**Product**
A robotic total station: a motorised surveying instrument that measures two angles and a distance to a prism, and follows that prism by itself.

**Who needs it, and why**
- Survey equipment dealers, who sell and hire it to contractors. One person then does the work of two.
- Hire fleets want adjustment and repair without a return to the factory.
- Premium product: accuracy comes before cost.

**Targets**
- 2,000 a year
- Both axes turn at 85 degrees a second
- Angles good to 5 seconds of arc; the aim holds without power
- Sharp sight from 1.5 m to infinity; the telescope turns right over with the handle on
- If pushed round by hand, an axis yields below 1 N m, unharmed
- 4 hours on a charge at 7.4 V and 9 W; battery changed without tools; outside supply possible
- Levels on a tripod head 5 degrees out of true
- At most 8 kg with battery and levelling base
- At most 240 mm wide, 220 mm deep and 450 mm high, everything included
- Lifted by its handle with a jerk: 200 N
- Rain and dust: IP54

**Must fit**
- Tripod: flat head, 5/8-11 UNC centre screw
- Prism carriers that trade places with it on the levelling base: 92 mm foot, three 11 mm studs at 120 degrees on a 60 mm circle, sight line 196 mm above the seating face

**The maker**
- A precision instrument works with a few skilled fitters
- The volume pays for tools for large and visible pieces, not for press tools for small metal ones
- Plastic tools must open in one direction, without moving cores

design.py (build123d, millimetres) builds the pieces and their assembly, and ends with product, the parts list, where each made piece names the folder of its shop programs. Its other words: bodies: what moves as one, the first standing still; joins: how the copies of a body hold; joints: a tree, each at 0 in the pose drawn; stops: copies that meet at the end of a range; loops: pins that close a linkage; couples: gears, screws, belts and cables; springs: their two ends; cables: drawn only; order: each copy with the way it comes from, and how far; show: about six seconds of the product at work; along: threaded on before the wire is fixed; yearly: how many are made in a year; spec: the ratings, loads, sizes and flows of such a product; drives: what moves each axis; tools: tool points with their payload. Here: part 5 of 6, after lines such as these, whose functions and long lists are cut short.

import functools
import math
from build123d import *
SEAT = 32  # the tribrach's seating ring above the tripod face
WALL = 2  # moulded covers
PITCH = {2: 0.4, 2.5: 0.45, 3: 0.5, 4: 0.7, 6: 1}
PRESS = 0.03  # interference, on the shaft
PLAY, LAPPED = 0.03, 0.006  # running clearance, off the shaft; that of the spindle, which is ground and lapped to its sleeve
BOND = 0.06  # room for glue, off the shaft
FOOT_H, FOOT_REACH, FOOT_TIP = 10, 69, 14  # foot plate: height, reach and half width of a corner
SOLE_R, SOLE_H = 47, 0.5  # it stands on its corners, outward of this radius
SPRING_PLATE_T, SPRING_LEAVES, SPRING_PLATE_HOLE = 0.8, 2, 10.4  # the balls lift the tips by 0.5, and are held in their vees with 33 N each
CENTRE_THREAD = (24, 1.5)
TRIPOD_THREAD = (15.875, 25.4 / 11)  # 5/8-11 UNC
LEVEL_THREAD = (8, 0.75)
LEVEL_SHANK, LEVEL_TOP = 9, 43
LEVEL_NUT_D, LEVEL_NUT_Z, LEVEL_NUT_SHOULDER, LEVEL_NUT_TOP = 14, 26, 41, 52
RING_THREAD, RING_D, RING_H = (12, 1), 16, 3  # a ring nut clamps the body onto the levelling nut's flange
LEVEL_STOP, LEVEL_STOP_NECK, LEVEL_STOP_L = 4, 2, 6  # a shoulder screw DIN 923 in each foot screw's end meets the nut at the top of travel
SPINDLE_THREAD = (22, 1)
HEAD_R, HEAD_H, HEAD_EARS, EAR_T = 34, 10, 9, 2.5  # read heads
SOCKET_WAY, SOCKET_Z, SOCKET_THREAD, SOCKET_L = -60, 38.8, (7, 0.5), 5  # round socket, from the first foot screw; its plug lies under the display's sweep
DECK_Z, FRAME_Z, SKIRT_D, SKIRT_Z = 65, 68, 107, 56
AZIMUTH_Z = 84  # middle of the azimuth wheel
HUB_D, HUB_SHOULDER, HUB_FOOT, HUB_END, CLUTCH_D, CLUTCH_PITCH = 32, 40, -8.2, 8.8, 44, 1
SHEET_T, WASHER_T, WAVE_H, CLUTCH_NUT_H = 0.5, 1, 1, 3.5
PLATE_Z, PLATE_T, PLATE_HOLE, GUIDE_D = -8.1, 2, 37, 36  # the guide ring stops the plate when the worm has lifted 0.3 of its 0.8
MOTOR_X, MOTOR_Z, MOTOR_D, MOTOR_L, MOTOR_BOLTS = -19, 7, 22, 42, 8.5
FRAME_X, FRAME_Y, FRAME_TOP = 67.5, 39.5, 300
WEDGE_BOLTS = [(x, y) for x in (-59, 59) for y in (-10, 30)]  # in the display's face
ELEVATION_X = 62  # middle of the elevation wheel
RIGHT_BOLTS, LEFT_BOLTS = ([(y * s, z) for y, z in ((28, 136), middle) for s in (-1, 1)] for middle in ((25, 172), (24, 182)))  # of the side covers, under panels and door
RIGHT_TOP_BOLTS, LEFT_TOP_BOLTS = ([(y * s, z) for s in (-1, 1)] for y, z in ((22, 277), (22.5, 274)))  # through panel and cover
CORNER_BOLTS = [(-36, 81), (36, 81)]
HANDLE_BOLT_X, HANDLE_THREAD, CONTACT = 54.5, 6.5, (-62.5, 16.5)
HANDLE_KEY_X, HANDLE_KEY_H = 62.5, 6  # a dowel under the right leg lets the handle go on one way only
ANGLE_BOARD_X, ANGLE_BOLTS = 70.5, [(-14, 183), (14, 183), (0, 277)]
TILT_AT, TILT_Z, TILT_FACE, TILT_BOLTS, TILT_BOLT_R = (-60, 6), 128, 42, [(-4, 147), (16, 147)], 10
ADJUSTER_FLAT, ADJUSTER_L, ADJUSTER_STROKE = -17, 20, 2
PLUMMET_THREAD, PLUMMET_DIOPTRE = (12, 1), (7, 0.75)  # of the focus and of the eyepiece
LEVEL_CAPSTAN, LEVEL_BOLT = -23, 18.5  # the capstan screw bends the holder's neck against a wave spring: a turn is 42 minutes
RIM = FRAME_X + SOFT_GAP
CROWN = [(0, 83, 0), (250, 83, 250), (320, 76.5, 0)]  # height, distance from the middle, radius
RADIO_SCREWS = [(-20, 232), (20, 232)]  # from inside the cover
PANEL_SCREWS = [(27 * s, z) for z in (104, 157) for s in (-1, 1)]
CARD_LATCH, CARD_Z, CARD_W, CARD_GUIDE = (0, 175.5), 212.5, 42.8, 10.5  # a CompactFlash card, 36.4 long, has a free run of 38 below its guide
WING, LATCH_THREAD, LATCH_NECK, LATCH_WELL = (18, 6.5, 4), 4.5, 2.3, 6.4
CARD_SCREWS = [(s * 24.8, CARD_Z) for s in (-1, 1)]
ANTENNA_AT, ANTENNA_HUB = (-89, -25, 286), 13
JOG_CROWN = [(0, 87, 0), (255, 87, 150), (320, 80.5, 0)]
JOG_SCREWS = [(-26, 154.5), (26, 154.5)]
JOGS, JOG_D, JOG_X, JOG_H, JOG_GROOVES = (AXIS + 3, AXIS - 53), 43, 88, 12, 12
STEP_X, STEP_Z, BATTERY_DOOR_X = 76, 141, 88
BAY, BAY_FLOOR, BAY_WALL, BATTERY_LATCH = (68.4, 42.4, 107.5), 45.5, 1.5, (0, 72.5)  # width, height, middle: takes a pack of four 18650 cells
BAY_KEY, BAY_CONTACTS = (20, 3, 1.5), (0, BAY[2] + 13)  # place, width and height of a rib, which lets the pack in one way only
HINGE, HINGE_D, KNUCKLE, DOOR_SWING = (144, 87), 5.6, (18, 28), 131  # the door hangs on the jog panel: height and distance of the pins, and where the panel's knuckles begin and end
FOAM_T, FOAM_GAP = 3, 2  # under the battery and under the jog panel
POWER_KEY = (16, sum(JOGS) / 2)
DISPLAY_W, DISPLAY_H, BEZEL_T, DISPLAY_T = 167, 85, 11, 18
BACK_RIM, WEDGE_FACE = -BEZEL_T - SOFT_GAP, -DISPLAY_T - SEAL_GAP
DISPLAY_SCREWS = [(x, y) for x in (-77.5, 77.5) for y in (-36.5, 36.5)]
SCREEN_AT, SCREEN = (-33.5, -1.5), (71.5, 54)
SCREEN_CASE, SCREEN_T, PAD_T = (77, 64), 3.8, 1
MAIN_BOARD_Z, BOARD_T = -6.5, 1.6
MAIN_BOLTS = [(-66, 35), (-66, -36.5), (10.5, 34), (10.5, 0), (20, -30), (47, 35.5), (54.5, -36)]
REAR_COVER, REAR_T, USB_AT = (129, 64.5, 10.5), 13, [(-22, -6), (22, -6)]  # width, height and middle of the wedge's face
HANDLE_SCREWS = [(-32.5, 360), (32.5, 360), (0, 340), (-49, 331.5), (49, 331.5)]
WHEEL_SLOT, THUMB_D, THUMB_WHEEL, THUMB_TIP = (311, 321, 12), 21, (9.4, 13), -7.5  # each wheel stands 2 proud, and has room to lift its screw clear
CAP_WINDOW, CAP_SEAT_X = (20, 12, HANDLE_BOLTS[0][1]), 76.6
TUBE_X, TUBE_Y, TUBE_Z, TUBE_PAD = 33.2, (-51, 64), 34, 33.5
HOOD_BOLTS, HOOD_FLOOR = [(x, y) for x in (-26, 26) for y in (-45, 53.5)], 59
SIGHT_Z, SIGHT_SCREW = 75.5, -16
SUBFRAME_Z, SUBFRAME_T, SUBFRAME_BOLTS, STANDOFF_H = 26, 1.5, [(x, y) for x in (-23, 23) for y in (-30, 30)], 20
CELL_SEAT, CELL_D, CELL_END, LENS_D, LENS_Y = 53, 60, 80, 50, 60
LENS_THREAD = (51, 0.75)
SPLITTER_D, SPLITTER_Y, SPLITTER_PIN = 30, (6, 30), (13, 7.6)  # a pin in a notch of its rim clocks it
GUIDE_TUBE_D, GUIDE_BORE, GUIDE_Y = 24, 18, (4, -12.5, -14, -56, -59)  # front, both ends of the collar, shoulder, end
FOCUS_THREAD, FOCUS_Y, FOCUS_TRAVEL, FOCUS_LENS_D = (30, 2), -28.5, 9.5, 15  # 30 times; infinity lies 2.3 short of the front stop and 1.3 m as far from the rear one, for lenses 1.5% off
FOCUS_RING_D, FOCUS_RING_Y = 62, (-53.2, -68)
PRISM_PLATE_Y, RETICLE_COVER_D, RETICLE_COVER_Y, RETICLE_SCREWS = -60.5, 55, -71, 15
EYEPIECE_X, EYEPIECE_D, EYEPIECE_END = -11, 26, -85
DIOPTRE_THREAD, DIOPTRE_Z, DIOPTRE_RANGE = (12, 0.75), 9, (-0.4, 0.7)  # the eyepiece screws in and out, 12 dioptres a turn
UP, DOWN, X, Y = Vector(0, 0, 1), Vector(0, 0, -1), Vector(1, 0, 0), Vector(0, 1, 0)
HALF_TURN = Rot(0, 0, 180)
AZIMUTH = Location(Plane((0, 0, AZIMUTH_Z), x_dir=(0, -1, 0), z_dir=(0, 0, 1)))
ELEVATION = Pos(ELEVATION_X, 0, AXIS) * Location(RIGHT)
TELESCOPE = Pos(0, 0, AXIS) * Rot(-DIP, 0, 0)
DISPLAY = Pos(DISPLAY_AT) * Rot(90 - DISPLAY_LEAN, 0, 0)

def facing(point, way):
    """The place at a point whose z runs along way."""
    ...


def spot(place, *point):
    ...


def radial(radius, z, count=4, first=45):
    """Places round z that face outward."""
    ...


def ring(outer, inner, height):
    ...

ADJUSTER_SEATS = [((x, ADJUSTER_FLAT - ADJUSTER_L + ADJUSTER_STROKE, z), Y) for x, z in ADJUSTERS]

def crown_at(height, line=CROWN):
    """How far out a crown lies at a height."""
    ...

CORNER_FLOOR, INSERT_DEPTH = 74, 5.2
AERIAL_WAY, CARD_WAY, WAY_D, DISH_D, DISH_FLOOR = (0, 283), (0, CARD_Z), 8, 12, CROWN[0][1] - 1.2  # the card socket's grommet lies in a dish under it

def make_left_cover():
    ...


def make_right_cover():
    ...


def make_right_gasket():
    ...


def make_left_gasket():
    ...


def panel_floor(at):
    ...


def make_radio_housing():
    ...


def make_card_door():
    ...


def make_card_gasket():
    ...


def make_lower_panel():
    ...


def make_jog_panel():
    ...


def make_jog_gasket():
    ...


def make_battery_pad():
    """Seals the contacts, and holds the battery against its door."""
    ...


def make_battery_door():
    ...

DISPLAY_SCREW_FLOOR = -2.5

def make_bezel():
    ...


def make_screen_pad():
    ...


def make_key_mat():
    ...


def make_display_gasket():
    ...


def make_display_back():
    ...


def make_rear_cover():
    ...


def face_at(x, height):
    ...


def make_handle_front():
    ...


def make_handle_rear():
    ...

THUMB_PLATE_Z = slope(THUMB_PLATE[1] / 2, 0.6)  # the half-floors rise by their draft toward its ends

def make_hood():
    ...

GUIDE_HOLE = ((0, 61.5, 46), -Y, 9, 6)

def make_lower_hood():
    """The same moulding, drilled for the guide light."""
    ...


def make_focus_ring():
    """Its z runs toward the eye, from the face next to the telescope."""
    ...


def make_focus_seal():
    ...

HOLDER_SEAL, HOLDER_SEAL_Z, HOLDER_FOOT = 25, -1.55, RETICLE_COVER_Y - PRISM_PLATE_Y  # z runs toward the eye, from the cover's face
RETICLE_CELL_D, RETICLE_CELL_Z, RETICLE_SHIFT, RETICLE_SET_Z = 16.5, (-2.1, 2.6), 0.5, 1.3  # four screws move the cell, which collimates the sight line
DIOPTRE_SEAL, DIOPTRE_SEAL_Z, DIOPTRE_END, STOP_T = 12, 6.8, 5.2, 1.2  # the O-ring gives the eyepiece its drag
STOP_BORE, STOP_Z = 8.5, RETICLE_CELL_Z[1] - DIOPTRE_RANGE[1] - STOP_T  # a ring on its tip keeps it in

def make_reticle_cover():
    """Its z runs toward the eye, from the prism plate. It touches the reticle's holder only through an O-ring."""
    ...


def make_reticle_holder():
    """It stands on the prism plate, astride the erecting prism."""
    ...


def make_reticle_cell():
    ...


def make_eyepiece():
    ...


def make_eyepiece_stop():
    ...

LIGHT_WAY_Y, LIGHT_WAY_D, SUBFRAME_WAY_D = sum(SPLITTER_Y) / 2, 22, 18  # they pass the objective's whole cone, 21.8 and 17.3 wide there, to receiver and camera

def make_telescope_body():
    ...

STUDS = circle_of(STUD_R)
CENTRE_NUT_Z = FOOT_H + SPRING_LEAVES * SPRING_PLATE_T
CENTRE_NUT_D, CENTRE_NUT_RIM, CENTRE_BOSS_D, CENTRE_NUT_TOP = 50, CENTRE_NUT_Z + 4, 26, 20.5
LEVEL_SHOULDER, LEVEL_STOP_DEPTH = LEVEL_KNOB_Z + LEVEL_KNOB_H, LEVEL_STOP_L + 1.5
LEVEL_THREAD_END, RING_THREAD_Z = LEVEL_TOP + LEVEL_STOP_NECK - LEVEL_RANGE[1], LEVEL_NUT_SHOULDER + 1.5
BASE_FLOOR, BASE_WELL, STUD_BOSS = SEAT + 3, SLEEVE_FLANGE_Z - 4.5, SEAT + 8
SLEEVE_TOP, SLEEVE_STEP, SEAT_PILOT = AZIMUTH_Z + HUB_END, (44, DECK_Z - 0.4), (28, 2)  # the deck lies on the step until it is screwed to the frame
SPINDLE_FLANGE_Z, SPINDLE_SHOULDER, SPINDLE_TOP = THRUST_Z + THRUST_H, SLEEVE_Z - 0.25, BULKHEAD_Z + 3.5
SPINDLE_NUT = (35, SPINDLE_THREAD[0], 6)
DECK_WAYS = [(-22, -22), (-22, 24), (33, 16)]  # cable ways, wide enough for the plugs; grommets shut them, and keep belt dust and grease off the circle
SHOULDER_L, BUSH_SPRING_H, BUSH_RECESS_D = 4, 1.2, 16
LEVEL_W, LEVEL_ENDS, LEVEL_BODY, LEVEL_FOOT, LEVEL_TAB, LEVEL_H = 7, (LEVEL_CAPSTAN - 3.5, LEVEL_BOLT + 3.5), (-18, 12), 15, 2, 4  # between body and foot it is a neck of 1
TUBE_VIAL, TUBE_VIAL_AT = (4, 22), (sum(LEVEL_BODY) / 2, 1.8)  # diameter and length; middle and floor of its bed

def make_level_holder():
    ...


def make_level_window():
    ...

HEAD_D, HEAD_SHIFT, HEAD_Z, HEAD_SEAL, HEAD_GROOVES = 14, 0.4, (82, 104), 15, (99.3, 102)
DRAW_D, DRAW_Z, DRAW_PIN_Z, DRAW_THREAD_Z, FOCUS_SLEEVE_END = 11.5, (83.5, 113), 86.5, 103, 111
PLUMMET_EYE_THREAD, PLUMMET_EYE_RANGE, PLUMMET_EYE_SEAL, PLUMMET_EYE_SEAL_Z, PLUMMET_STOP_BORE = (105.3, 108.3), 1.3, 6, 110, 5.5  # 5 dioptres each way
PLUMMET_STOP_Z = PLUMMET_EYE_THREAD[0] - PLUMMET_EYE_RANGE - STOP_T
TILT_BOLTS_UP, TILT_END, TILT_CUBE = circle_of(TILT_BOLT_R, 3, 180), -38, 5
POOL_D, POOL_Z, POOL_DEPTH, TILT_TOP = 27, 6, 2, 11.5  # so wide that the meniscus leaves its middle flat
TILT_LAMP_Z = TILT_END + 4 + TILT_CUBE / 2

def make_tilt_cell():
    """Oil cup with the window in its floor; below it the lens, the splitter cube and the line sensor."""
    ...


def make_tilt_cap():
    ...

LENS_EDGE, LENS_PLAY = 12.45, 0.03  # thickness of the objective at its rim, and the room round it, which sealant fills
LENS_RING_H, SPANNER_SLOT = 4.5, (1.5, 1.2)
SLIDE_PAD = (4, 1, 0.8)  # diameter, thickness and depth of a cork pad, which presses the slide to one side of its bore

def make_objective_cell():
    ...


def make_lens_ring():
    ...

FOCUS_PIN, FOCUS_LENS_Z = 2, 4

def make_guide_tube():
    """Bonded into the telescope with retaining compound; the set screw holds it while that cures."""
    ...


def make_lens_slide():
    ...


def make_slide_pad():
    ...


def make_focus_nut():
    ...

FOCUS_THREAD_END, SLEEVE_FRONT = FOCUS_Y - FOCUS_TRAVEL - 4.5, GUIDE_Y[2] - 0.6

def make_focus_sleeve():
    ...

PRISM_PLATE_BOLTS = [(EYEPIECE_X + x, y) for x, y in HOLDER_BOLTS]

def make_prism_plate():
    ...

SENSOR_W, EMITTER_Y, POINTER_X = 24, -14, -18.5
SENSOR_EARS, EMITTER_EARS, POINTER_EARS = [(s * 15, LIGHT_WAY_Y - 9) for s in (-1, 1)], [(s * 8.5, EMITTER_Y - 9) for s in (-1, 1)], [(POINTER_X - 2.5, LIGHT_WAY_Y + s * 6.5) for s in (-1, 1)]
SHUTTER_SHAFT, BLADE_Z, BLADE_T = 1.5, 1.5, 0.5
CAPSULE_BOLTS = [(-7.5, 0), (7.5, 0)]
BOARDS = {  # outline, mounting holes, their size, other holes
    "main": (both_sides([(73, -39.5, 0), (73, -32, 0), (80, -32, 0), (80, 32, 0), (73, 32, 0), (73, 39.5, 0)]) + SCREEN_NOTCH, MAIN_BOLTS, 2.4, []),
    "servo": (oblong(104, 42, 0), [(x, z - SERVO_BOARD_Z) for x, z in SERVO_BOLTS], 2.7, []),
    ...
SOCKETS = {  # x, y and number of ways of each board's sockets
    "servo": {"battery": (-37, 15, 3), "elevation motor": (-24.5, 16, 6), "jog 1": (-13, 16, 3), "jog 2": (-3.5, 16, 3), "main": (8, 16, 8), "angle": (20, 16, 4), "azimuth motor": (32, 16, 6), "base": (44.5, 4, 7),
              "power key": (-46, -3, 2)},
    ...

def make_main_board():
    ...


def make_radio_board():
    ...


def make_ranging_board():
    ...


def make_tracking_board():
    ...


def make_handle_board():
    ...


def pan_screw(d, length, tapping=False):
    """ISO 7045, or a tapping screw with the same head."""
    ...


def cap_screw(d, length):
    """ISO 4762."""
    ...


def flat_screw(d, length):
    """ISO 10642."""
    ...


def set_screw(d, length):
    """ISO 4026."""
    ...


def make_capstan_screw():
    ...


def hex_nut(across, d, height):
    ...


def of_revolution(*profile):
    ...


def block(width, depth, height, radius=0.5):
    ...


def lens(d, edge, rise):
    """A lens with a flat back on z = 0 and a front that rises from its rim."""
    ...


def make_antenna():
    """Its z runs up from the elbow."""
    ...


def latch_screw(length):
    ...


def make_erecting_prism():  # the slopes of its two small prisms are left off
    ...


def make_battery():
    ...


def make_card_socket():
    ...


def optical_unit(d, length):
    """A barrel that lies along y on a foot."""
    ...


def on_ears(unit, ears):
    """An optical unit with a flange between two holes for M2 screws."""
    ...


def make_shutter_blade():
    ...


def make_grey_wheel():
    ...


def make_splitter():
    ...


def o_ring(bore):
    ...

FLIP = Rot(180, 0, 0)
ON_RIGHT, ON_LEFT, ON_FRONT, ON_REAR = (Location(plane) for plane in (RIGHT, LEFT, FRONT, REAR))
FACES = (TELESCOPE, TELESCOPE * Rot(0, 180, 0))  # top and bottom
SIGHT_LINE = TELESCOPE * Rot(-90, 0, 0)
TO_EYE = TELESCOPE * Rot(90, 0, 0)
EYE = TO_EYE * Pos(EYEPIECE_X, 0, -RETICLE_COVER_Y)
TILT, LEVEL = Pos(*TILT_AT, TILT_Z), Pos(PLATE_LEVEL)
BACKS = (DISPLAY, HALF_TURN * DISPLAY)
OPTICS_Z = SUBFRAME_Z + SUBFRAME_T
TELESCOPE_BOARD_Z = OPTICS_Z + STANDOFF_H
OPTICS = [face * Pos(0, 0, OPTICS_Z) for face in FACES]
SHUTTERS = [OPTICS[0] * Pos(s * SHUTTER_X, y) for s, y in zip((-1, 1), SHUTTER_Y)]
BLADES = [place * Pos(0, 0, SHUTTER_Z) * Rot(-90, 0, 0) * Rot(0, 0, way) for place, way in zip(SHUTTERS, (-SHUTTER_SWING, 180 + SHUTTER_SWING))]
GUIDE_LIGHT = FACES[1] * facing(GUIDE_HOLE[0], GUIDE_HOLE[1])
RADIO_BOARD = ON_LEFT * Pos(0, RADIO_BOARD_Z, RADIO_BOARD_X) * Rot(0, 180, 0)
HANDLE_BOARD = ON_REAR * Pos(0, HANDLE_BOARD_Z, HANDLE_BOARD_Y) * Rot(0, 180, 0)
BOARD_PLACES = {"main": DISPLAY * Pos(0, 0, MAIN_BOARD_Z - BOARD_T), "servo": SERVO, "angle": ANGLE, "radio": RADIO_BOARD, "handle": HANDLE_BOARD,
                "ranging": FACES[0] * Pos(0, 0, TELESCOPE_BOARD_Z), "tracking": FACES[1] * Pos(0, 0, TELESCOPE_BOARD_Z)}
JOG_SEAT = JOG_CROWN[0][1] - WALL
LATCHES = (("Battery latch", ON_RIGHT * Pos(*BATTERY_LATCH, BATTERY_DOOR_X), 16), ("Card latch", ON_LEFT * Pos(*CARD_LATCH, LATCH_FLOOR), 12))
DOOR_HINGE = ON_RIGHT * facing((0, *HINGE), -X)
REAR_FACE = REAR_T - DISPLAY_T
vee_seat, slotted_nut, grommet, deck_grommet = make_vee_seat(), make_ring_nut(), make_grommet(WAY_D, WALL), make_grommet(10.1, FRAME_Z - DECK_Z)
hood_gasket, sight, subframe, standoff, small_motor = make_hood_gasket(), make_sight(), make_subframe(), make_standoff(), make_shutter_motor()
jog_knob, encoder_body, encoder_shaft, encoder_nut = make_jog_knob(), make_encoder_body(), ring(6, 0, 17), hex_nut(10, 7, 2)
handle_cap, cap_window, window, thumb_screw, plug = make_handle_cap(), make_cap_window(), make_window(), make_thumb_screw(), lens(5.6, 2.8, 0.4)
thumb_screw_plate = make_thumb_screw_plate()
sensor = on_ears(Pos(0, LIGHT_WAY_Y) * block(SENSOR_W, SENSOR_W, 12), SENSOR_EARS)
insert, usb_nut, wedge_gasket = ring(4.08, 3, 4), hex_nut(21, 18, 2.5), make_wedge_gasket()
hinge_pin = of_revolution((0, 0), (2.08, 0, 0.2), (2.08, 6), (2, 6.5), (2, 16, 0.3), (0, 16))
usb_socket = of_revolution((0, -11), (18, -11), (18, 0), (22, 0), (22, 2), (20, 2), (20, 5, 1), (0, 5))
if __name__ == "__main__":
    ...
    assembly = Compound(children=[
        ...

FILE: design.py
        *[facing((-TILT_FACE - PLATE_T, y, z), -X) * pan_screw(2.5, 5) for y, z in TILT_BOLTS],  # Bracket screw
        TILT * make_tilt_cell(),  # Tilt cell-1
        TILT * make_tilt_cap(),  # Tilt cap-1
        *[TILT * Pos(*at, -PLATE_T) * FLIP * pan_screw(2, 5) for at in TILT_BOLTS_UP],  # Tilt screw
        TILT * Pos(0, 0, POOL_Z - 1.5) * ring(8 - BOND, 0, 1.5),  # Tilt window-1
        TILT * Pos(0, 0, POOL_Z) * ring(POOL_D, 0, POOL_DEPTH),  # Tilt oil-1
        TILT * Pos(0, 0, -1) * FLIP * lens(8 - BOND, 2, 0.5),  # Tilt lens-1
        TILT * Pos(0, 0, TILT_END + 4) * block(TILT_CUBE, TILT_CUBE, TILT_CUBE, 0),  # Tilt splitter-1
        TILT * facing((0, -3, TILT_LAMP_Z), -Y) * of_revolution((0, 0), (3, 0, 0.8), (3, 3.5), (3.8, 3.5), (3.8, 4.5), (0, 4.5)),  # Tilt lamp-1
        TILT * Pos(0, 0, TILT_END) * ring(10 - BOND, 0, 4),  # Tilt line sensor-1
        LEVEL * make_level_holder(),  # Level holder-1
        LEVEL * facing((TUBE_VIAL_AT[0] - TUBE_VIAL[1] / 2, 0, TUBE_VIAL_AT[1] + TUBE_VIAL[0] / 2), X) * ring(TUBE_VIAL[0], 0, TUBE_VIAL[1]),  # Plate level-1
        LEVEL * Pos(LEVEL_BOLT, 0, LEVEL_TAB) * pan_screw(2.5, 5),  # Level screw-1
        LEVEL * Pos(LEVEL_CAPSTAN, 0) * ring(6, 4, WAVE_H),  # Level spring-1
        LEVEL * Pos(LEVEL_CAPSTAN, 0, LEVEL_TAB) * make_capstan_screw(),  # Capstan screw-1
        LEVEL * make_level_window(),  # Level window-1
        *[facing(point, -way) * Pos(0, 0, ADJUSTER_STROKE) * pan_screw(3, ADJUSTER_L) for point, way in ADJUSTER_SEATS],  # Adjuster screw
        Pos(*CONTACT, FRAME_TOP - 4) * of_revolution((0, 0), (5 - BOND, 0), (5 - BOND, 4), (3.6, 4), (3.6, 5), (0, 5)),  # Handle contacts-1
        Pos(*CONTACT, FRAME_TOP + 1) * block(4, 5, 2.5),  # Handle pads-1
        Pos(HANDLE_KEY_X, 0, FRAME_TOP - HANDLE_KEY_H) * ring(3, 0, 2 * HANDLE_KEY_H),  # Handle key-1
        TELESCOPE * make_telescope_body(),  # Telescope body-1
        SIGHT_LINE * make_objective_cell(),  # Objective cell-1
        SIGHT_LINE * Pos(0, 0, LENS_Y) * lens(LENS_D - LENS_PLAY, LENS_EDGE, 4.2),  # Objective-1
        SIGHT_LINE * Pos(0, 0, LENS_Y + LENS_EDGE + 0.1) * make_lens_ring(),  # Lens ring-1
        TELESCOPE * Pos(0, 58, -CELL_SEAT / 2 - 3 + PLAY / 2) * FLIP * set_screw(3, 3),  # Cell set screw-1
        SIGHT_LINE * make_splitter(),  # Splitter prism-1
        TELESCOPE * facing((*SPLITTER_PIN, 0), X) * ring(2, 0, 6),  # Splitter pin-1
        SIGHT_LINE * make_guide_tube(),  # Guide tube-1
        TELESCOPE * Pos(0, -4, GUIDE_TUBE_D / 2 + 6 - PLAY / 2) * set_screw(3, 6),  # Tube set screw-1
        SIGHT_LINE * Pos(0, 0, FOCUS_Y) * make_lens_slide(),  # Lens slide-1
        SIGHT_LINE * facing((SLIDE_PAD[2] - GUIDE_BORE / 2, 0, FOCUS_Y), -X) * make_slide_pad(),  # Slide pad-1
        SIGHT_LINE * Pos(0, 0, FOCUS_Y + FOCUS_LENS_Z) * ring(FOCUS_LENS_D - BOND, 0, 3),  # Focus lens-1
        SIGHT_LINE * Pos(0, 0, FOCUS_Y) * make_focus_nut(),  # Focus nut-1
        SIGHT_LINE * facing((5.7, 0, FOCUS_Y), X) * ring(FOCUS_PIN, 0, 8),  # Focus pin-1
        SIGHT_LINE * Pos(0, 0, SLEEVE_FRONT) * ring(32, GUIDE_TUBE_D + 0.2, GUIDE_Y[2] - SLEEVE_FRONT),  # Focus washer-1
        SIGHT_LINE * make_focus_sleeve(),  # Focus sleeve-1
        TO_EYE * Pos(0, 0, -FOCUS_RING_Y[0]) * make_focus_ring(),  # Focus ring-1
        SIGHT_LINE * Pos(0, 0, FOCUS_RING_Y[0]) * make_focus_seal(),  # Focus seal-1
        SIGHT_LINE * make_prism_plate(),  # Prism plate-1
        EYE * Pos(0, 0, HOLDER_FOOT) * make_erecting_prism(),  # Erecting prism-1
        TO_EYE * Pos(0, 0, -PRISM_PLATE_Y) * make_reticle_cover(),  # Reticle cover-1
        *[TO_EYE * Pos(0, s * RETICLE_SCREWS, -RETICLE_COVER_Y - 1.8) * pan_screw(2, 12) for s in (-1, 1)],  # Reticle screw
        EYE * make_reticle_holder(),  # Reticle holder-1
        *[SIGHT_LINE * Pos(*at, GUIDE_Y[3]) * flat_screw(2, 8) for at in PRISM_PLATE_BOLTS],  # Holder screw
        EYE * Pos(0, 0, HOLDER_SEAL_Z) * o_ring(HOLDER_SEAL),  # Holder seal-1
        EYE * make_reticle_cell(),  # Reticle cell-1
        *[EYE * place * set_screw(2, 4) for place in radial(RETICLE_CELL_D / 2 + 4, RETICLE_SET_Z)],  # Reticle set screw
        EYE * make_eyepiece(),  # Eyepiece-1
        EYE * Pos(0, 0, DIOPTRE_SEAL_Z) * o_ring(DIOPTRE_SEAL),  # Eyepiece seal-1
        EYE * Pos(0, 0, STOP_Z) * make_eyepiece_stop(),  # Eyepiece stop-1
        EYE * Pos(0, 0, -1.5) * ring(10 - BOND, 0, 1.5),  # Reticle-1
        EYE * Pos(0, 0, RETICLE_COVER_Y - EYEPIECE_END - 6) * lens(8 - BOND, 3, 0.8),  # Eye lens-1
        *[face * Pos(0, 0, SUBFRAME_Z) * subframe for face in FACES],  # Subframe
        *[face * Pos(*at, OPTICS_Z) * standoff for face in FACES for at in SUBFRAME_BOLTS],  # Standoff
        OPTICS[0] * sensor,  # Ranging receiver-1
        OPTICS[0] * on_ears(Pos(0, EMITTER_Y) * optical_unit(11, 30), EMITTER_EARS),  # Ranging laser-1
        *[place * small_motor for place in SHUTTERS],  # Shutter motor
        *[place * Pos(0, 0, -10) * ring(SHUTTER_SHAFT, 0, 10 + BLADE_Z + BLADE_T) for place in BLADES],  # Shutter shaft
        BLADES[0] * make_grey_wheel(),  # Grey wheel-1
        BLADES[1] * Pos(0, 0, BLADE_Z) * make_shutter_blade(),  # Shutter blade-1
        OPTICS[1] * sensor,  # Tracking camera-1
        OPTICS[1] * on_ears(Pos(0, EMITTER_Y) * optical_unit(10, 26), EMITTER_EARS),  # Tracking emitter-1
        OPTICS[1] * on_ears(Pos(POINTER_X, LIGHT_WAY_Y) * Rot(0, 0, -90) * optical_unit(8, 12), POINTER_EARS),  # Laser pointer-1
        *[place * Pos(*at, EAR_T) * pan_screw(2, 4) for place, more in zip(OPTICS, ([], POINTER_EARS)) for at in SENSOR_EARS + EMITTER_EARS + more],  # Optics screw
        GUIDE_LIGHT * ring(GUIDE_HOLE[2] - BOND, 0, 12),  # Guide light-1
        BOARD_PLACES["ranging"] * make_ranging_board(),  # Ranging board-1
        BOARD_PLACES["tracking"] * make_tracking_board(),  # Tracking board-1
        *[face * Pos(*at, TELESCOPE_BOARD_Z + BOARD_T) * pan_screw(2.5, 6) for face in FACES for at in SUBFRAME_BOLTS],  # Standoff screw
        *[face * Pos(0, 0, TUBE_Z) * hood_gasket for face in FACES],  # Hood gasket
        FACES[0] * make_hood(),  # Hood-1
        FACES[1] * make_lower_hood(),  # Lower hood-1
        *[face * Pos(*at, HOOD_FLOOR) * cap_screw(2.5, 30) for face in FACES for at in HOOD_BOLTS],  # Hood screw
        *[face * Pos(0, 0, SIGHT_Z) * sight for face in FACES],  # Sight
        *[face * Pos(0, SIGHT_SCREW, SIGHT_Z + 1) * pan_screw(2.2, 6.5, True) for face in FACES],  # Sight screw
        *[back * Pos(0, 0, WEDGE_FACE) * wedge_gasket for back in BACKS],  # Wedge gasket
        DISPLAY * make_display_back(),  # Display back-1
        DISPLAY * Pos(0, 0, BACK_RIM) * make_display_gasket(),  # Display gasket-1
        *[back * Pos(*at, WALL - DISPLAY_T) * pan_screw(3, 8) for back in BACKS for at in WEDGE_BOLTS],  # Wedge screw
        DISPLAY * make_bezel(),  # Bezel-1
        DISPLAY * Pos(*SCREEN_AT, -WALL - SCREEN_T) * block(*SCREEN_CASE, SCREEN_T),  # Screen-1
        DISPLAY * Pos(*SCREEN_AT, MAIN_BOARD_Z) * make_screen_pad(),  # Screen pad-1
        DISPLAY * make_key_mat(),  # Key mat-1
        BOARD_PLACES["main"] * make_main_board(),  # Main board-1
        *[DISPLAY * Pos(*at, MAIN_BOARD_Z - BOARD_T) * FLIP * pan_screw(2.2, 6.5, True) for at in MAIN_BOLTS],  # Main board screw
        *[DISPLAY * Pos(*at, DISPLAY_SCREW_FLOOR) * pan_screw(2.2, 13, True) for at in DISPLAY_SCREWS],  # Bezel screw
        BACKS[1] * make_rear_cover(),  # Rear cover-1
        *[BACKS[1] * Pos(*at, REAR_FACE) * usb_socket for at in USB_AT],  # USB socket
        *[BACKS[1] * Pos(*at, REAR_FACE - WALL) * FLIP * usb_nut for at in USB_AT],  # USB nut
        ON_RIGHT * Pos(0, 0, FRAME_X) * make_right_gasket(),  # Right gasket-1
        ON_LEFT * Pos(0, 0, FRAME_X) * make_left_gasket(),  # Left gasket-1
        ON_RIGHT * make_right_cover(),  # Right cover-1
        ON_LEFT * make_left_cover(),  # Left cover-1
        *[side * Pos(*at, RIM + WALL) * pan_screw(2.5, 8) for side, bolts in ((ON_RIGHT, RIGHT_BOLTS), (ON_LEFT, LEFT_BOLTS)) for at in bolts],  # Cover screw
        *[side * Pos(*at, panel_floor(at)) * pan_screw(2.5, 20) for side, bolts in ((ON_RIGHT, RIGHT_TOP_BOLTS), (ON_LEFT, LEFT_TOP_BOLTS)) for at in bolts],  # Top screw
        *[side * Pos(*at, floor) * cap_screw(2.5, 12) for side, floor in ((ON_RIGHT, CORNER_FLOOR - 1), (ON_LEFT, CORNER_FLOOR)) for at in CORNER_BOLTS],  # Corner screw
        *[place * insert for place in (ON_RIGHT * Pos(*BATTERY_LATCH, STEP_X - 4), ON_LEFT * Pos(*CARD_LATCH, CROWN[0][1] - 4))],  # Insert
        ON_RIGHT * Pos(*BAY_CONTACTS, BAY_FLOOR - 3) * block(15.9, 5.9, 3 + FOAM_GAP, 1),  # Battery contacts-1
        ON_RIGHT * Pos(0, 0, BAY_FLOOR) * make_battery_pad(),  # Battery pad-1
        ON_RIGHT * make_battery(),  # Battery-1
        ON_RIGHT * make_battery_door(),  # Battery door-1
        LATCHES[0][1] * latch_screw(LATCHES[0][2]),  # Battery latch-1
        LATCHES[0][1] * Pos(0, 0, LATCH_THREAD - LATCHES[0][2]) * ring(5.5, LATCH_NECK - PRESS, 0.5),  # Latch washer-1
        *[DOOR_HINGE * facing((0, 0, s * KNUCKLE[1]), (0, 0, -s)) * hinge_pin for s in (-1, 1)],  # Hinge pin
        ON_RIGHT * Pos(0, 0, CROWN[0][1]) * make_jog_gasket(),  # Jog gasket-1
        ON_RIGHT * make_jog_panel(),  # Jog panel-1
        ON_RIGHT * Pos(*POWER_KEY, JOG_CROWN[0][1]) * block(14, 11, 1, 3),  # Power key-1
        *[ON_RIGHT * Pos(0, z, JOG_SEAT) * encoder_body for z in JOGS],  # Jog encoder
        *[ON_RIGHT * Pos(0, z, JOG_SEAT - 4) * encoder_shaft for z in JOGS],  # Jog shaft
        *[ON_RIGHT * Pos(0, z, JOG_SEAT + WALL) * encoder_nut for z in JOGS],  # Jog nut
        *[ON_RIGHT * Pos(0, z, JOG_X) * jog_knob for z in JOGS],  # Jog knob
        *[side * Pos(*at, panel_floor(at)) * pan_screw(2.2, 6.5, True) for side, screws in ((ON_RIGHT, JOG_SCREWS), (ON_LEFT, PANEL_SCREWS)) for at in screws],  # Panel screw
        *[ON_LEFT * Pos(*at, CROWN[0][1] - WALL) * FLIP * pan_screw(2.2, 9.5, True) for at in RADIO_SCREWS],  # Housing screw
        RADIO_BOARD * make_radio_board(),  # Radio board-1
        *[RADIO_BOARD * Pos(*at, BOARD_T) * pan_screw(2.2, 6.5, True) for at in BOARDS["radio"][1]],  # Radio board screw
        ON_LEFT * Pos(0, CARD_Z, CROWN[0][1]) * make_card_socket(),  # Card socket-1
        *[ON_LEFT * Pos(*at, CROWN[0][1] + 1.5) * pan_screw(2.2, 6.5, True) for at in CARD_SCREWS],  # Card socket screw
        *[ON_LEFT * place * grommet for place in (Pos(*AERIAL_WAY, crown_at(AERIAL_WAY[1]) - WALL / 2) * Rot(-5.3, 0, 0), Pos(*CARD_WAY, DISH_FLOOR - WALL / 2))],  # Grommet
        ON_LEFT * make_radio_housing(),  # Radio housing-1
        ON_LEFT * Pos(0, 0, CROWN[0][1]) * make_card_gasket(),  # Card gasket-1
        ON_LEFT * make_card_door(),  # Card door-1
        LATCHES[1][1] * latch_screw(LATCHES[1][2]),  # Card latch-1
        ON_LEFT * make_lower_panel(),  # Lower panel-1
        Pos(ANTENNA_AT) * make_antenna(),  # Antenna-1
        facing((ANTENNA_AT[0], WALL - ANTENNA_HUB + 0.04, ANTENNA_AT[2]), Y) * hex_nut(8, 6, 2),  # Antenna nut-1
        ON_FRONT * make_handle_front(),  # Handle front-1
        ON_REAR * make_handle_rear(),  # Handle rear-1
        *[side * window for side in (ON_FRONT, ON_REAR)],  # Infrared window
        *[side * handle_cap for side in (ON_RIGHT, ON_LEFT)],  # Handle cap
        *[side * Pos(0, CAP_WINDOW[2], CAP_SEAT_X) * cap_window for side in (ON_RIGHT, ON_LEFT)],  # Cap window
        *[Pos(s * HANDLE_BOLT_X, 0, FRAME_TOP + WALL) * thumb_screw for s in (1, -1)],  # Thumb screw
        *[turn * Pos(0, 0, FRAME_TOP + WALL + THUMB_PLATE_Z) * thumb_screw_plate for turn in (Location(), HALF_TURN)],  # Thumb screw plate
        *[ON_FRONT * Pos(*at, WALL) * pan_screw(2.2, 9.5, True) for at in HANDLE_SCREWS],  # Handle screw
        *[ON_FRONT * Pos(*at, face_at(*at) - 2.8) * plug for at in HANDLE_SCREWS],  # Handle plug
        HANDLE_BOARD * make_handle_board(),  # Handle board-1
        *[HANDLE_BOARD * Pos(*at, BOARD_T) * pan_screw(2.2, 6.5, True) for at in BOARDS["handle"][1]],  # Handle board screw
    ])


# ================================================================ product
YELLOW_PAINT, YELLOW, LIGHT, DARK, BLACK = "#f2b632 paint", "#f4bc42 plastic", "#cfd0d2 plastic", "#73736b plastic", "#222224 plastic"
CAST, PLASTIC, STAINLESS, BRASS = "aluminium A380", "PC-ABS", "stainless steel 303", "brass C360"


def n(name, *numbers):
    """Names of copies: one number, or the first and the last."""
    return [f"{name}-{k}" for k in range(numbers[0], numbers[-1] + 1)]


def one(*names):
    return [f"{name}-1" for name in names]


def thread(male, size, start, end):
    d, pitch = size if isinstance(size, tuple) else (size, PITCH[size])
    start, end = ([0, 0, p] if isinstance(p, (int, float)) else list(p) for p in (start, end))
    return {"male": male, "d": d, "pitch": pitch, "from": start, "to": end}


def made(name, material, finish, *threads, **more):
    return {name: {"folder": name.lower().replace(" ", "_"), "material": material, "finish": finish, **({"threads": list(threads)} if threads else {}), **more}}


def bought(name, what, material, finish, grams, *threads, **more):
    return {name: {"bought": what, "material": material, "finish": finish, "grams": grams, **({"threads": list(threads)} if threads else {}), **more}}


def along(place, *way):
    return list(spot(place, *way) - spot(place, 0, 0, 0))


def put(copies, way=None, travel=40, **more):
    return {"put": [copies] if isinstance(copies, str) else copies, **({"from": list(way), "travel": travel} if way else {}), **more}


def group(name, *steps):
    return {"group": name, "steps": list(steps)}


def hinge(name, on, place, **more):
    return {"name": name, "type": "hinge", "on": on, "moves": name, "at": list(spot(place, 0, 0, 0)), "axis": along(place, 0, 0, 1), **more}


def terminal(place, point, way, body="alidade"):
    """Where a lead leaves a part, and in which direction."""
    return body, spot(place, *point), Vector(along(place, *way))


def socket(board_name, name):
    """The same for a socket: the plugs of the angle and radio boards lie flat, and those of the main board hang under it."""
    x, y, _ = SOCKETS[board_name][name]
    body = "telescope" if board_name in ("ranging", "tracking") else "alidade"
    if board_name == "main":
        return terminal(BOARD_PLACES["main"], (x, y, -0.6), -Y if name == "screen" else DOWN)
    flat = board_name in ("angle", "radio") and name != "antenna"
    return terminal(BOARD_PLACES[board_name], (x, y, BOARD_T + 0.6 + 0.6 * flat), X * math.copysign(1, x) if flat else UP, body)


def through_deck(way):
    """The points of a lead on both sides of a grommet."""
    return [(*DECK_WAYS[way], z) for z in (DECK_Z - 1, FRAME_Z + 1)]


def cable(d, colour, start, end, *between, place=Location()):
    """A lead that curves from one terminal to another, past the points between; these lie on the body of the first."""
    points = [start[1], *(spot(place, *p) for p in between), end[1]]
    ways = [start[2], *(((b - a) / (b - a).length ** 2 + (c - b) / (c - b).length ** 2).normalized() for a, b, c in zip(points, points[1:], points[2:])), -end[2]]
    through = []
    for a, b, leave, reach in zip(points, points[1:], ways, ways[1:]):
        handle = (b - a).length / 3
        curve, count = Edge.make_bezier(a, a + leave * handle, b - reach * handle, b), math.ceil(handle / d / 2.5)
        through += [[start[0], list(curve @ (k / count)), list(curve % (k / count))] for k in range(count)]
    return {"d": d, "finish": f"{colour} plastic", "through": [*through, [end[0], list(end[1]), list(-end[2])]]}

# All screws go in with thread lock; those from outside, and the faces of deck and trunnions, also with sealant. Neither is drawn
STANDARD = {
    "ISO4762 M3x8": ["Sleeve screw", "Spindle screw", "Pivot screw"], "ISO4762 M3x10": ["Deck screw"], "ISO4762 M2x6": ["Cup screw"], "ISO4762 M2x14": ["Block screw"], "ISO4762 M2.5x6": ["Trunnion screw"],
    "ISO4762 M2.5x8": ["Plummet screw"], "ISO4762 M2.5x30": ["Hood screw"], "ISO4762 M2.5x12": ["Corner screw"],
    "ISO10642 M2x8": ["Holder screw"], "ISO7045 M2x4": ["Capsule screw", "Optics screw"], "ISO7045 M2x5": ["Head screw", "Cap screw", "Motor screw", "Tilt screw"], "ISO7045 M2x6": ["Hub screw"], "ISO7045 M2x12": ["Reticle screw"],
    "ISO7045 M2.5x5": ["Retainer screw", "Bracket screw", "Level screw"], "ISO7045 M2.5x6": ["Board screw", "Standoff screw"], "ISO7045 M2.5x8": ["Cover screw", "Bush screw"],
    "ISO7045 M2.5x20": ["Top screw"], "ISO7089 M3": ["Pivot washer"], "ISO7045 M3x20": ["Adjuster screw"], "ISO7045 M3x8": ["Wedge screw"],
    "ISO4026 M3x3": ["Nut set screw", "Cell set screw"], "ISO4026 M3x6": ["Tube set screw"], "ISO4026 M3x12": ["Securing screw"], "ISO4026 M2.5x3": ["Pulley screw"],
    "ISO4026 M2x4": ["Reticle set screw"], "ISO4026 M2x3": ["Plummet set screw", "Plummet sleeve screw"],
    "ORING 25x1": ["Holder seal"], "ORING 15x1": ["Plummet focus seal"], "ORING 12x1": ["Eyepiece seal"], "ORING 6x1": ["Plummet eye seal"],
    "TAPPING 2.2x6.5": ["Sight screw", "Main board screw", "Panel screw", "Radio board screw", "Card socket screw", "Handle board screw"], "TAPPING 2.2x9.5": ["Handle screw", "Housing screw"], "TAPPING 2.2x13": ["Bezel screw"],
    "ISO2338 2.5x10": ["Crank pin"], "ISO2338 3x8": ["Deck dowel"], "ISO2338 3x12": ["Handle key"], "ISO2338 2x8": ["Focus pin"], "ISO2338 2x6": ["Splitter pin"], "ISO2338 2x4": ["Plummet pin"], "BEARING 684": ["Bearing outer ring", "Bearing inner ring"],
}
CLUTCH_THREAD = (HUB_D, CLUTCH_PITCH)
THREADS = {  # between made pieces
    "Foot plate": [thread(False, CENTRE_THREAD, SOLE_H, FOOT_H)],
    "Centre nut": [thread(True, CENTRE_THREAD, SOLE_H + 0.3, CENTRE_NUT_Z - 3), thread(False, TRIPOD_THREAD, SOLE_H + 0.3, CENTRE_NUT_TOP)],
    "Levelling screw": [thread(True, LEVEL_THREAD, LEVEL_SHOULDER + 1.2, LEVEL_TOP), thread(False, LEVEL_STOP, LEVEL_TOP, LEVEL_TOP - LEVEL_STOP_DEPTH)],
    "Levelling nut": [thread(False, LEVEL_THREAD, LEVEL_NUT_Z, LEVEL_THREAD_END), thread(True, RING_THREAD, RING_THREAD_Z, LEVEL_NUT_TOP)],
    "Base": [thread(False, 6, (*at, SEAT), (*at, STUD_BOSS)) for at in STUDS],
    "Stud": [thread(True, 6, SEAT + 1.6, STUD_BOSS)],
    "Sleeve": [thread(True, CLUTCH_THREAD, AZIMUTH_Z + 5.1, SLEEVE_TOP)],
    "Wheel hub": [thread(True, CLUTCH_THREAD, ELEVATION_X + 5.1, ELEVATION_X + HUB_END)],
    "Clutch nut": [thread(False, CLUTCH_THREAD, 0, CLUTCH_NUT_H)],
    "Spindle": [thread(True, SPINDLE_THREAD, SPINDLE_SHOULDER - 6.5, SPINDLE_SHOULDER - 1.6)],
    "Spindle nut": [thread(False, SPINDLE_THREAD, 0, SPINDLE_NUT[2])],
    "Frame": [thread(False, 4, (s * HANDLE_BOLT_X, 0, FRAME_TOP), (s * HANDLE_BOLT_X, 0, FRAME_TOP - HANDLE_THREAD)) for s in (-1, 1)],
    "Thumb screw": [thread(True, 4, THUMB_TIP, -1.2)],
    "Plummet sleeve": [thread(False, PLUMMET_THREAD, HEAD_Z[1] + 0.3, FOCUS_SLEEVE_END)],
    "Plummet drawtube": [thread(True, PLUMMET_THREAD, DRAW_THREAD_Z, DRAW_Z[1]), thread(False, PLUMMET_DIOPTRE, *PLUMMET_EYE_THREAD)],
    "Plummet eyepiece": [thread(True, PLUMMET_DIOPTRE, PLUMMET_STOP_Z + STOP_T, PLUMMET_EYE_THREAD[1] + 0.1)],
    "Objective cell": [thread(False, LENS_THREAD, LENS_Y + LENS_EDGE - 0.5, CELL_END - 2)],
    "Lens ring": [thread(True, LENS_THREAD, 0, LENS_RING_H)],
    "Reticle holder": [thread(False, DIOPTRE_THREAD, RETICLE_CELL_Z[1], DIOPTRE_END)],
    "Eyepiece": [thread(True, DIOPTRE_THREAD, STOP_Z + STOP_T, DIOPTRE_END)],
    "Focus nut": [thread(True, FOCUS_THREAD, -4, 4)],
    "Focus sleeve": [thread(False, FOCUS_THREAD, FOCUS_THREAD_END, SLEEVE_FRONT)],
}
MADE = [  # material, finish, pieces
    (CAST, YELLOW_PAINT, "Foot plate, Tribrach body, Base, Deck, Frame, Telescope body"),
    (PLASTIC, YELLOW, "Hood, Lower hood, Handle front, Handle rear, Display back"),
    (PLASTIC, LIGHT, "Left cover, Right cover, Battery door, Bezel, Rear cover, Handle cap"),
    (PLASTIC, DARK, "Radio housing, Card door, Lower panel, Jog panel"),
    (PLASTIC, "#77736e plastic", "Focus ring"), (PLASTIC, "#949496 plastic", "Reticle cover"), (PLASTIC, "#3a3a3a plastic", "Jog knob"),
    (PLASTIC, BLACK, "Levelling knob, Lock knob, Plummet knob"), ("PC", "#20242e plastic", "Infrared window"), ("acrylic", "#20242e plastic", "Cap window"), ("PC", "clear", "Level window"),
    ("silicone", "#aeb4bc rubber", "Key mat"), ("foam", "black rubber", "Left gasket, Right gasket, Wedge gasket, Display gasket, Hood gasket, Jog gasket, Card gasket, Screen pad, Battery pad"),
    ("cork", "cork", "Friction sheet, Slide pad"), ("felt", "grey felt", "Focus seal, Base seal, Journal seal"),
    ("stainless steel 304", "stainless steel", "Lock plate, Lock retainer, Drive plate, Bearing cap, Pressure washer, Tilt bracket, Subframe, Shutter blade, Thumb screw plate"),
    ("stainless spring steel 301", "blackened steel", "Spring plate"), ("stainless spring steel 301", "stainless steel", "Mesh spring"), ("stainless steel 420", "stainless steel", "Levelling screw, Vee seat"),
    (STAINLESS, "stainless steel", "Centre nut, Lock shaft, Stud, Spindle nut, Spring post, Wheel hub, Disc hub, Thumb screw, Worm, Focus nut, Thrust seat"),
    ("steel C45", "ground steel", "Sleeve, Spindle"), ("stainless steel 420", "ground steel", "Trunnion"),
    ("phosphor bronze", "bronze", "Worm wheel, Bush, Eccentric bush, Pivot bush"),
    (BRASS, "brass", "Guide ring, Clutch nut, Guide tube, Lens slide, Focus sleeve, Tilt cell, Tilt cap, Worm block, Level holder, Prism holder, Reticle cell, Eyepiece stop, Plummet head, Plummet drawtube, Plummet stop"),
    (BRASS, "black paint", "Levelling nut, Level cup, Plummet tube, Plummet sleeve, Plummet eyepiece, Objective cell, Lens ring, Prism plate, Reticle holder, Eyepiece"),
    ("FR4", "green", "Main board, Servo board, Angle board, Radio board, Ranging board, Tracking board, Handle board"),
]
MOTOR_NAME = "coreless DC motor 22 mm, 7.2 V, 5 W, 6.7 mN m at 1 A, 10000 rpm unloaded, with encoder"
SHUTTER_NAME = "micro stepper motor 10 mm, 5 V 40 mA, 0.5 mN m"
THRUST_NAME, CAPSULE_NAME, JOG_NAME = "thrust ball bearing 51105, 25 x 42 x 11", "capsule slip ring 12 mm, 12 ways, 2 A", "rotary encoder 11 mm, 20 detents, 20 pulses, sealed, knurled 6 mm shaft"
PIECES = {name: {"bought": size, **({"finish": "stainless steel"} if name.endswith("screw") else {})} for size, names in STANDARD.items() for name in names}
for material, finish, names in MADE:
    for name in names.split(", "):
        PIECES |= made(name, material, finish, *THREADS.get(name, []))
PIECES["Spring plate"]["flexible"] = True
# Lenses and cemented groups are drawn as single bodies, without their true curves
for name, what in {
    "Objective": "cemented triplet 50 mm, f 112 mm, coated", "Splitter prism": "cemented dichroic splitter prism 30 x 24, with a notch", "Focus lens": "focusing doublet 15 mm, f -60 mm",
    "Erecting prism": "cemented Porro II prism 19.2 x 16.4 x 8.2, offset 11", "Reticle": "etched glass reticle 10 mm", "Eye lens": "eyepiece lens group 8 mm, f 8 mm", "Plummet prism": "right-angle prism 10 mm, 16 wide",
    "Plummet objective": "achromatic doublet 8 mm, f 50 mm", "Plummet eye lens": "eyepiece 6 mm, f 16 mm", "Plummet reticle": "etched glass reticle 9 mm, with centring mark",
    "Tilt splitter": "beam splitter cube 5 mm", "Tilt window": "plane glass window 8 x 1.5", "Tilt lens": "plano-convex lens 8 mm, f 30 mm",
    "Base window": "plane glass window 22 x 1.5", "Glass circle": "glass encoder circle 76 x 45 x 2, absolute code track 71", "Circular level": "circular level vial 15 x 6, 10 minutes", "Plate level": "tubular level vial 4 x 22, 30 seconds",
}.items():
    PIECES[name] = {"bought": what, "material": "glass", "finish": "clear"}
for piece in (
    bought("Motor", MOTOR_NAME, "steel", "nickel", 63, *(thread(False, 2, (s * MOTOR_BOLTS, 0, 0), (s * MOTOR_BOLTS, 0, -4)) for s in (-1, 1))),
    bought("Motor shaft", MOTOR_NAME, "steel", "ground steel", 1),
    bought("Large pulley", "timing pulley GT2, 45 teeth, 3 mm belt, bore 4", "aluminium 6061", "aluminium", 6, thread(False, 2.5, (2, 0, -4.25), (5, 0, -4.25))),
    bought("Small pulley", "timing pulley GT2, 12 teeth, 3 mm belt, bore 2", "aluminium 6061", "aluminium", 0.7),
    bought("Belt", "timing belt round-tooth 2 mm, 3 wide, endless, 190 long, 95 teeth", "rubber", "black rubber", 0.7, flexible=True),
    # Wave washers and disc springs are drawn as plain rings of their fitted height
    bought("Wave washer", "wave spring washer 32.2 x 42, three waves, free height 2.6, from a set of 0.4, 0.45 and 0.5 with 77, 109 and 150 N at 1", "spring steel", "blackened steel", 2.2, flexible=True),
    bought("Lock spring", "wave spring washer 32.2 x 42 x 0.5, three waves, free height 2.6, 150 N at 1, 120 N at 1.3", "spring steel", "blackened steel", 2.2, flexible=True),
    bought("Cup spring", "wave spring washer for bearing 626, 18.6 x 15.3 x 0.25, free height 1.9, 25 N at 1", "spring steel", "blackened steel", 0.172, flexible=True),
    bought("Ring nut", "slotted round panel nut M12x1, 16 wide, 3 thick, black", "brass", "black paint", 2, thread(False, RING_THREAD, 0, RING_H)),
    bought("Journal spring", "wave spring washer 20.2 x 28 x 0.2, free height 2, 20 N at 0.5", "spring steel", "blackened steel", 0.5, flexible=True),
    bought("Pivot spring", "disc spring DIN 2093 C10, 10 x 5.2 x 0.25, free height 0.55, 45 N at 0.4", "spring steel", "blackened steel", 0.11, flexible=True),
    bought("Journal shim", "shim ring 20 x 28 x 0.1, DIN 988", "stainless steel", "stainless steel", 0.24),
    bought("Journal plunger", "spring plunger M4 x 15 with a flat pin, 9 N when pressed in by 0.9", "steel", "blackened steel", 1.1, thread(True, 4, 0.6, 15.6)),
    bought("Bearing shim", "shim ring 4 x 5.5, from a set of 0.1 to 0.5 in steps of 0.02", "stainless steel", "stainless steel", 0.025),
    bought("Pivot shim", "shim ring 3 x 6, from a set of 0.1 to 0.9 in steps of 0.05", "stainless steel", "stainless steel", 0.08),
    bought("Bush spring", "three disc springs DIN 2093 B8 in series, 8 x 4.2 x 0.3, free height 1.65, 100 N at 1.2", "spring steel", "blackened steel", 0.26, flexible=True),
    bought("Level spring", "crest-to-crest wave spring 4 x 6, free height 2, 12 N at 1", "stainless steel", "stainless steel", 0.05, flexible=True),
    bought("Shoulder screw", "slotted shoulder screw DIN 923 M3x4", "stainless steel", "stainless steel", 1.1, thread(True, 3, -SHOULDER_L, -SHOULDER_L - 4.5)),
    bought("Stop screw", "slotted shoulder screw DIN 923 M4x2", "stainless steel", "stainless steel", 1.8, thread(True, LEVEL_STOP, -LEVEL_STOP_NECK, -LEVEL_STOP_NECK - LEVEL_STOP_L)),
    bought("Dust plug", "soft hole plug 9 mm", "TPE", "black rubber", 0.15),
    bought("Capstan screw", "slotted capstan screw DIN 404 M2.5x5", "stainless steel", "stainless steel", 0.55, thread(True, 2.5, 0, -5)),
    bought("Lock set screw", "nylon-tipped set screw M3x4", "stainless steel", "stainless steel", 0.1, thread(True, 3, 0, -3)),
    bought("Focus washer", "wave spring washer 24.2 x 32 x 0.2, free height 2, 10 N at 0.6", "spring steel", "blackened steel", 0.4, flexible=True),
    bought("Thrust race", THRUST_NAME, "bearing steel 100Cr6", "ground steel", 22.2), bought("Thrust washer", THRUST_NAME, "bearing steel 100Cr6", "ground steel", 22.8),
    bought("Thrust balls", THRUST_NAME, "bearing steel 100Cr6 balls in a pressed steel cage", "bright steel", 15),
    bought("Read head", "absolute optical read head with LED and line sensor, 3.3 V 30 mA", "PBT-GF30", BLACK, 5),
    bought("Slip ring track", "flat slip ring track 79 x 92, 6 ways, 3 A", "FR4", "gold", 8), bought("Slip ring brush", "gold wire brush block, 6 ways, 3 A", "PBT-GF30", BLACK, 2),
    bought("Capsule stator", CAPSULE_NAME, "PBT-GF30", BLACK, 6, *(thread(False, 2, (*at, ANGLE_BOARD_X), (*at, ANGLE_BOARD_X - 2.5)) for at in CAPSULE_BOLTS)), bought("Capsule rotor", CAPSULE_NAME, "PBT-GF30", BLACK, 2),
    bought("Capsule socket", "keyed round socket 18 mm for a plug of 6, 12 ways, 2 A", "PBT-GF30", BLACK, 1.2),
    bought("Base socket", "sealed round socket with cap, 6 pins, 3 A, M7x0.5", "brass", "nickel", 5, thread(True, SOCKET_THREAD, 0, -SOCKET_L)),
    bought("Tilt oil", "silicone oil 50 cSt, 1.2 ml", "silicone", "clear", 1.2),  # a liquid, drawn as a body
    bought("Tilt lamp", "LED 3 mm with pattern mask, 2 V 20 mA", "PC", "red", 0.2), bought("Tilt line sensor", "CMOS line sensor module 10 mm for a two-axis pattern, 3.3 V 10 mA", "PBT-GF30", BLACK, 1),
    bought("Handle contacts", "spring contact plug 5 mm, 4 poles, 1 A", "PBT-GF30", "gold", 0.4), bought("Handle pads", "contact pad block 4 x 5, 4 poles, 1 A", "PBT-GF30", "gold", 0.1),
    bought("Battery contacts", "sprung battery contact block, 3 poles, 5 A", "PBT-GF30", BLACK, 1),
    bought("Battery", "lithium-ion battery pack 7.4 V 6.8 Ah, 68 x 42 x 38.5, keyed, with protection and thermistor", "ABS", BLACK, 235),
    bought("Standoff", "hexagon standoff M2.5 x 20, male and female", "brass", "nickel", 2.6, thread(True, 2.5, 0, -6), thread(False, 2.5, STANDOFF_H, STANDOFF_H - 6)),
    bought("Ranging laser", "pulsed laser diode module with collimator and reference fibre, class 1, 5 V 60 mA", "brass", "brass", 18), bought("Ranging receiver", "shielded avalanche photodiode receiver module with coaxial mirror, 5 V 30 mA", "brass", "nickel", 14),
    bought("Shutter motor", SHUTTER_NAME, "steel", "nickel", 8), bought("Shutter shaft", SHUTTER_NAME, "steel", "ground steel", 0.2),
    bought("Grey wheel", "graded neutral density filter wheel 26 x 0.5 with hub, density 0 to 3 over 330 degrees", "glass", "#55585e plastic", 0.7),
    bought("Tracking camera", "CMOS camera module with lens and beam combiner, 5 V 50 mA", "aluminium", "black paint", 11),
    bought("Tracking emitter", "infrared laser module, class 1, 5 V 40 mA", "brass", "brass", 13), bought("Laser pointer", "red laser module, class 2, 5 V 20 mA", "brass", "brass", 4),
    bought("Guide light", "sealed two-colour LED module 9 mm with lens, 5 V 20 mA", "aluminium", "black paint", 2), bought("Sight", "collimator sight 30 mm", "ABS", BLACK, 3),
    bought("Screen", "3.5 inch colour LCD 320 x 240 with touch panel, 3.3 V 100 mA", "glass", "#e9edf4 plastic", 45),
    bought("USB socket", "sealed USB panel socket with rubber cap, M18x1, 5 V 0.5 A", "PA6", BLACK, 6, thread(True, (18, 1), 0, -11)), bought("USB nut", "panel nut M18x1", "PA6", BLACK, 0.5, thread(False, (18, 1), 0, 2.5)),
    bought("Insert", "knurled brass heat-set insert M3x4", "brass", "brass", 0.2, thread(False, 3, 0, 4)),
    # Both wing screws have a stainless stud in their plastic head
    *(bought(name, f"captive wing screw M3x{length} with flat plastic head", "PA6", "#3a3a3a plastic", 1.2, thread(True, 3, LATCH_THREAD - length, -length)) for name, _, length in LATCHES),
    bought("Hinge pin", "knurled hinge pin 2 x 16 for plastics, with a straight knurl of 6 at one end", "stainless steel", "stainless steel", 0.4),
    bought("Latch washer", "nylon push-on retaining washer for M3, 5.5 x 2.27 x 0.5", "PA6", BLACK, 0.01, flexible=True),
    bought("Jog encoder", JOG_NAME, "zinc steel", "zinc steel", 4, thread(True, (7, 0.75), 0.5, 5)), bought("Jog shaft", JOG_NAME, "aluminium", "aluminium", 1),
    bought("Jog nut", "panel nut M7x0.75", "brass", "nickel", 0.8, thread(False, (7, 0.75), 0, 2)), bought("Card socket", "CompactFlash reader for types I and II, short guide, with flange and serial interface, 3.3 V", "PBT-GF30", BLACK, 5),
    bought("Antenna", "2.4 GHz flexible whip antenna with elbow and brass M6x0.75 bulkhead stud", "TPE", "#d6d6dc plastic", 24, thread(True, (6, 0.75), (0, 12, 0), (0, 17, 0))),
    bought("Antenna nut", "panel nut M6x0.75", "brass", "nickel", 0.5, thread(False, (6, 0.75), 0, 2)),
    bought("Plummet seal", "one-part polyurethane sealant, 40 Shore A", "rubber", "#cfd0d2 rubber", 2),
    bought("Grommet", "membrane grommet for a hole of 8 in a wall of 2", "rubber", "black rubber", 0.3), bought("Power key", "self-adhesive membrane key 14 x 11 with lead, 24 V 50 mA", "PET", "#3c8a4e plastic", 0.3),
    bought("Deck grommet", "slit membrane grommet for a hole of 10 in a wall of 3", "rubber", "black rubber", 0.5),
    bought("Handle plug", "soft hole plug 5.5 mm", "TPE", YELLOW, 0.1),
):
    PIECES |= piece

AXES = ((1, "azimuth", AZIMUTH), (2, "elevation", ELEVATION))
SHUTTER_JOBS = ((1, "attenuator", "Grey wheel-1"), (2, "shutter", "Shutter blade-1"))  # the first keeps the echo at one height; the second throws the beam back into the reference fibre, for the range's zero


def pair(name, k):
    return n(name, 2 * k - 1, 2 * k)


def of_drive(k, *names):
    return [f"{name}-{k}" for name in names]


def clutch(k):
    return of_drive(k, "Worm wheel", "Guide ring", "Pressure washer", "Wave washer", "Clutch nut") + pair("Friction sheet", k)


BODIES = {
    "foot plate": one("Foot plate", "Centre nut") + n("Spring plate", 1, SPRING_LEAVES) + n("Vee seat", 1, 3),
    **{f"foot screw {k}": of_drive(k, "Levelling screw", "Levelling knob", "Stop screw") for k in (1, 2, 3)},
    "tribrach": one("Tribrach body", "Circular level", "Level cup", "Cup spring", "Lock spring", "Lock retainer", "Lock set screw") + n("Nut set screw", 1, 6)
    + [copy for name in ("Levelling nut", "Dust plug", "Ring nut", "Cup screw", "Retainer screw") for copy in n(name, 1, 3)],
    "lock knob": one("Lock shaft", "Crank pin", "Lock knob"),
    "securing screw": one("Securing screw"),
    "lock plate": one("Lock plate"),
    "base": one("Base", "Base socket", "Base window", "Slip ring track", "Sleeve", "Glass circle", "Thrust seat", "Thrust race", "Thrust balls") + n("Stud", 1, 3) + n("Sleeve screw", 1, 3) + clutch(1),
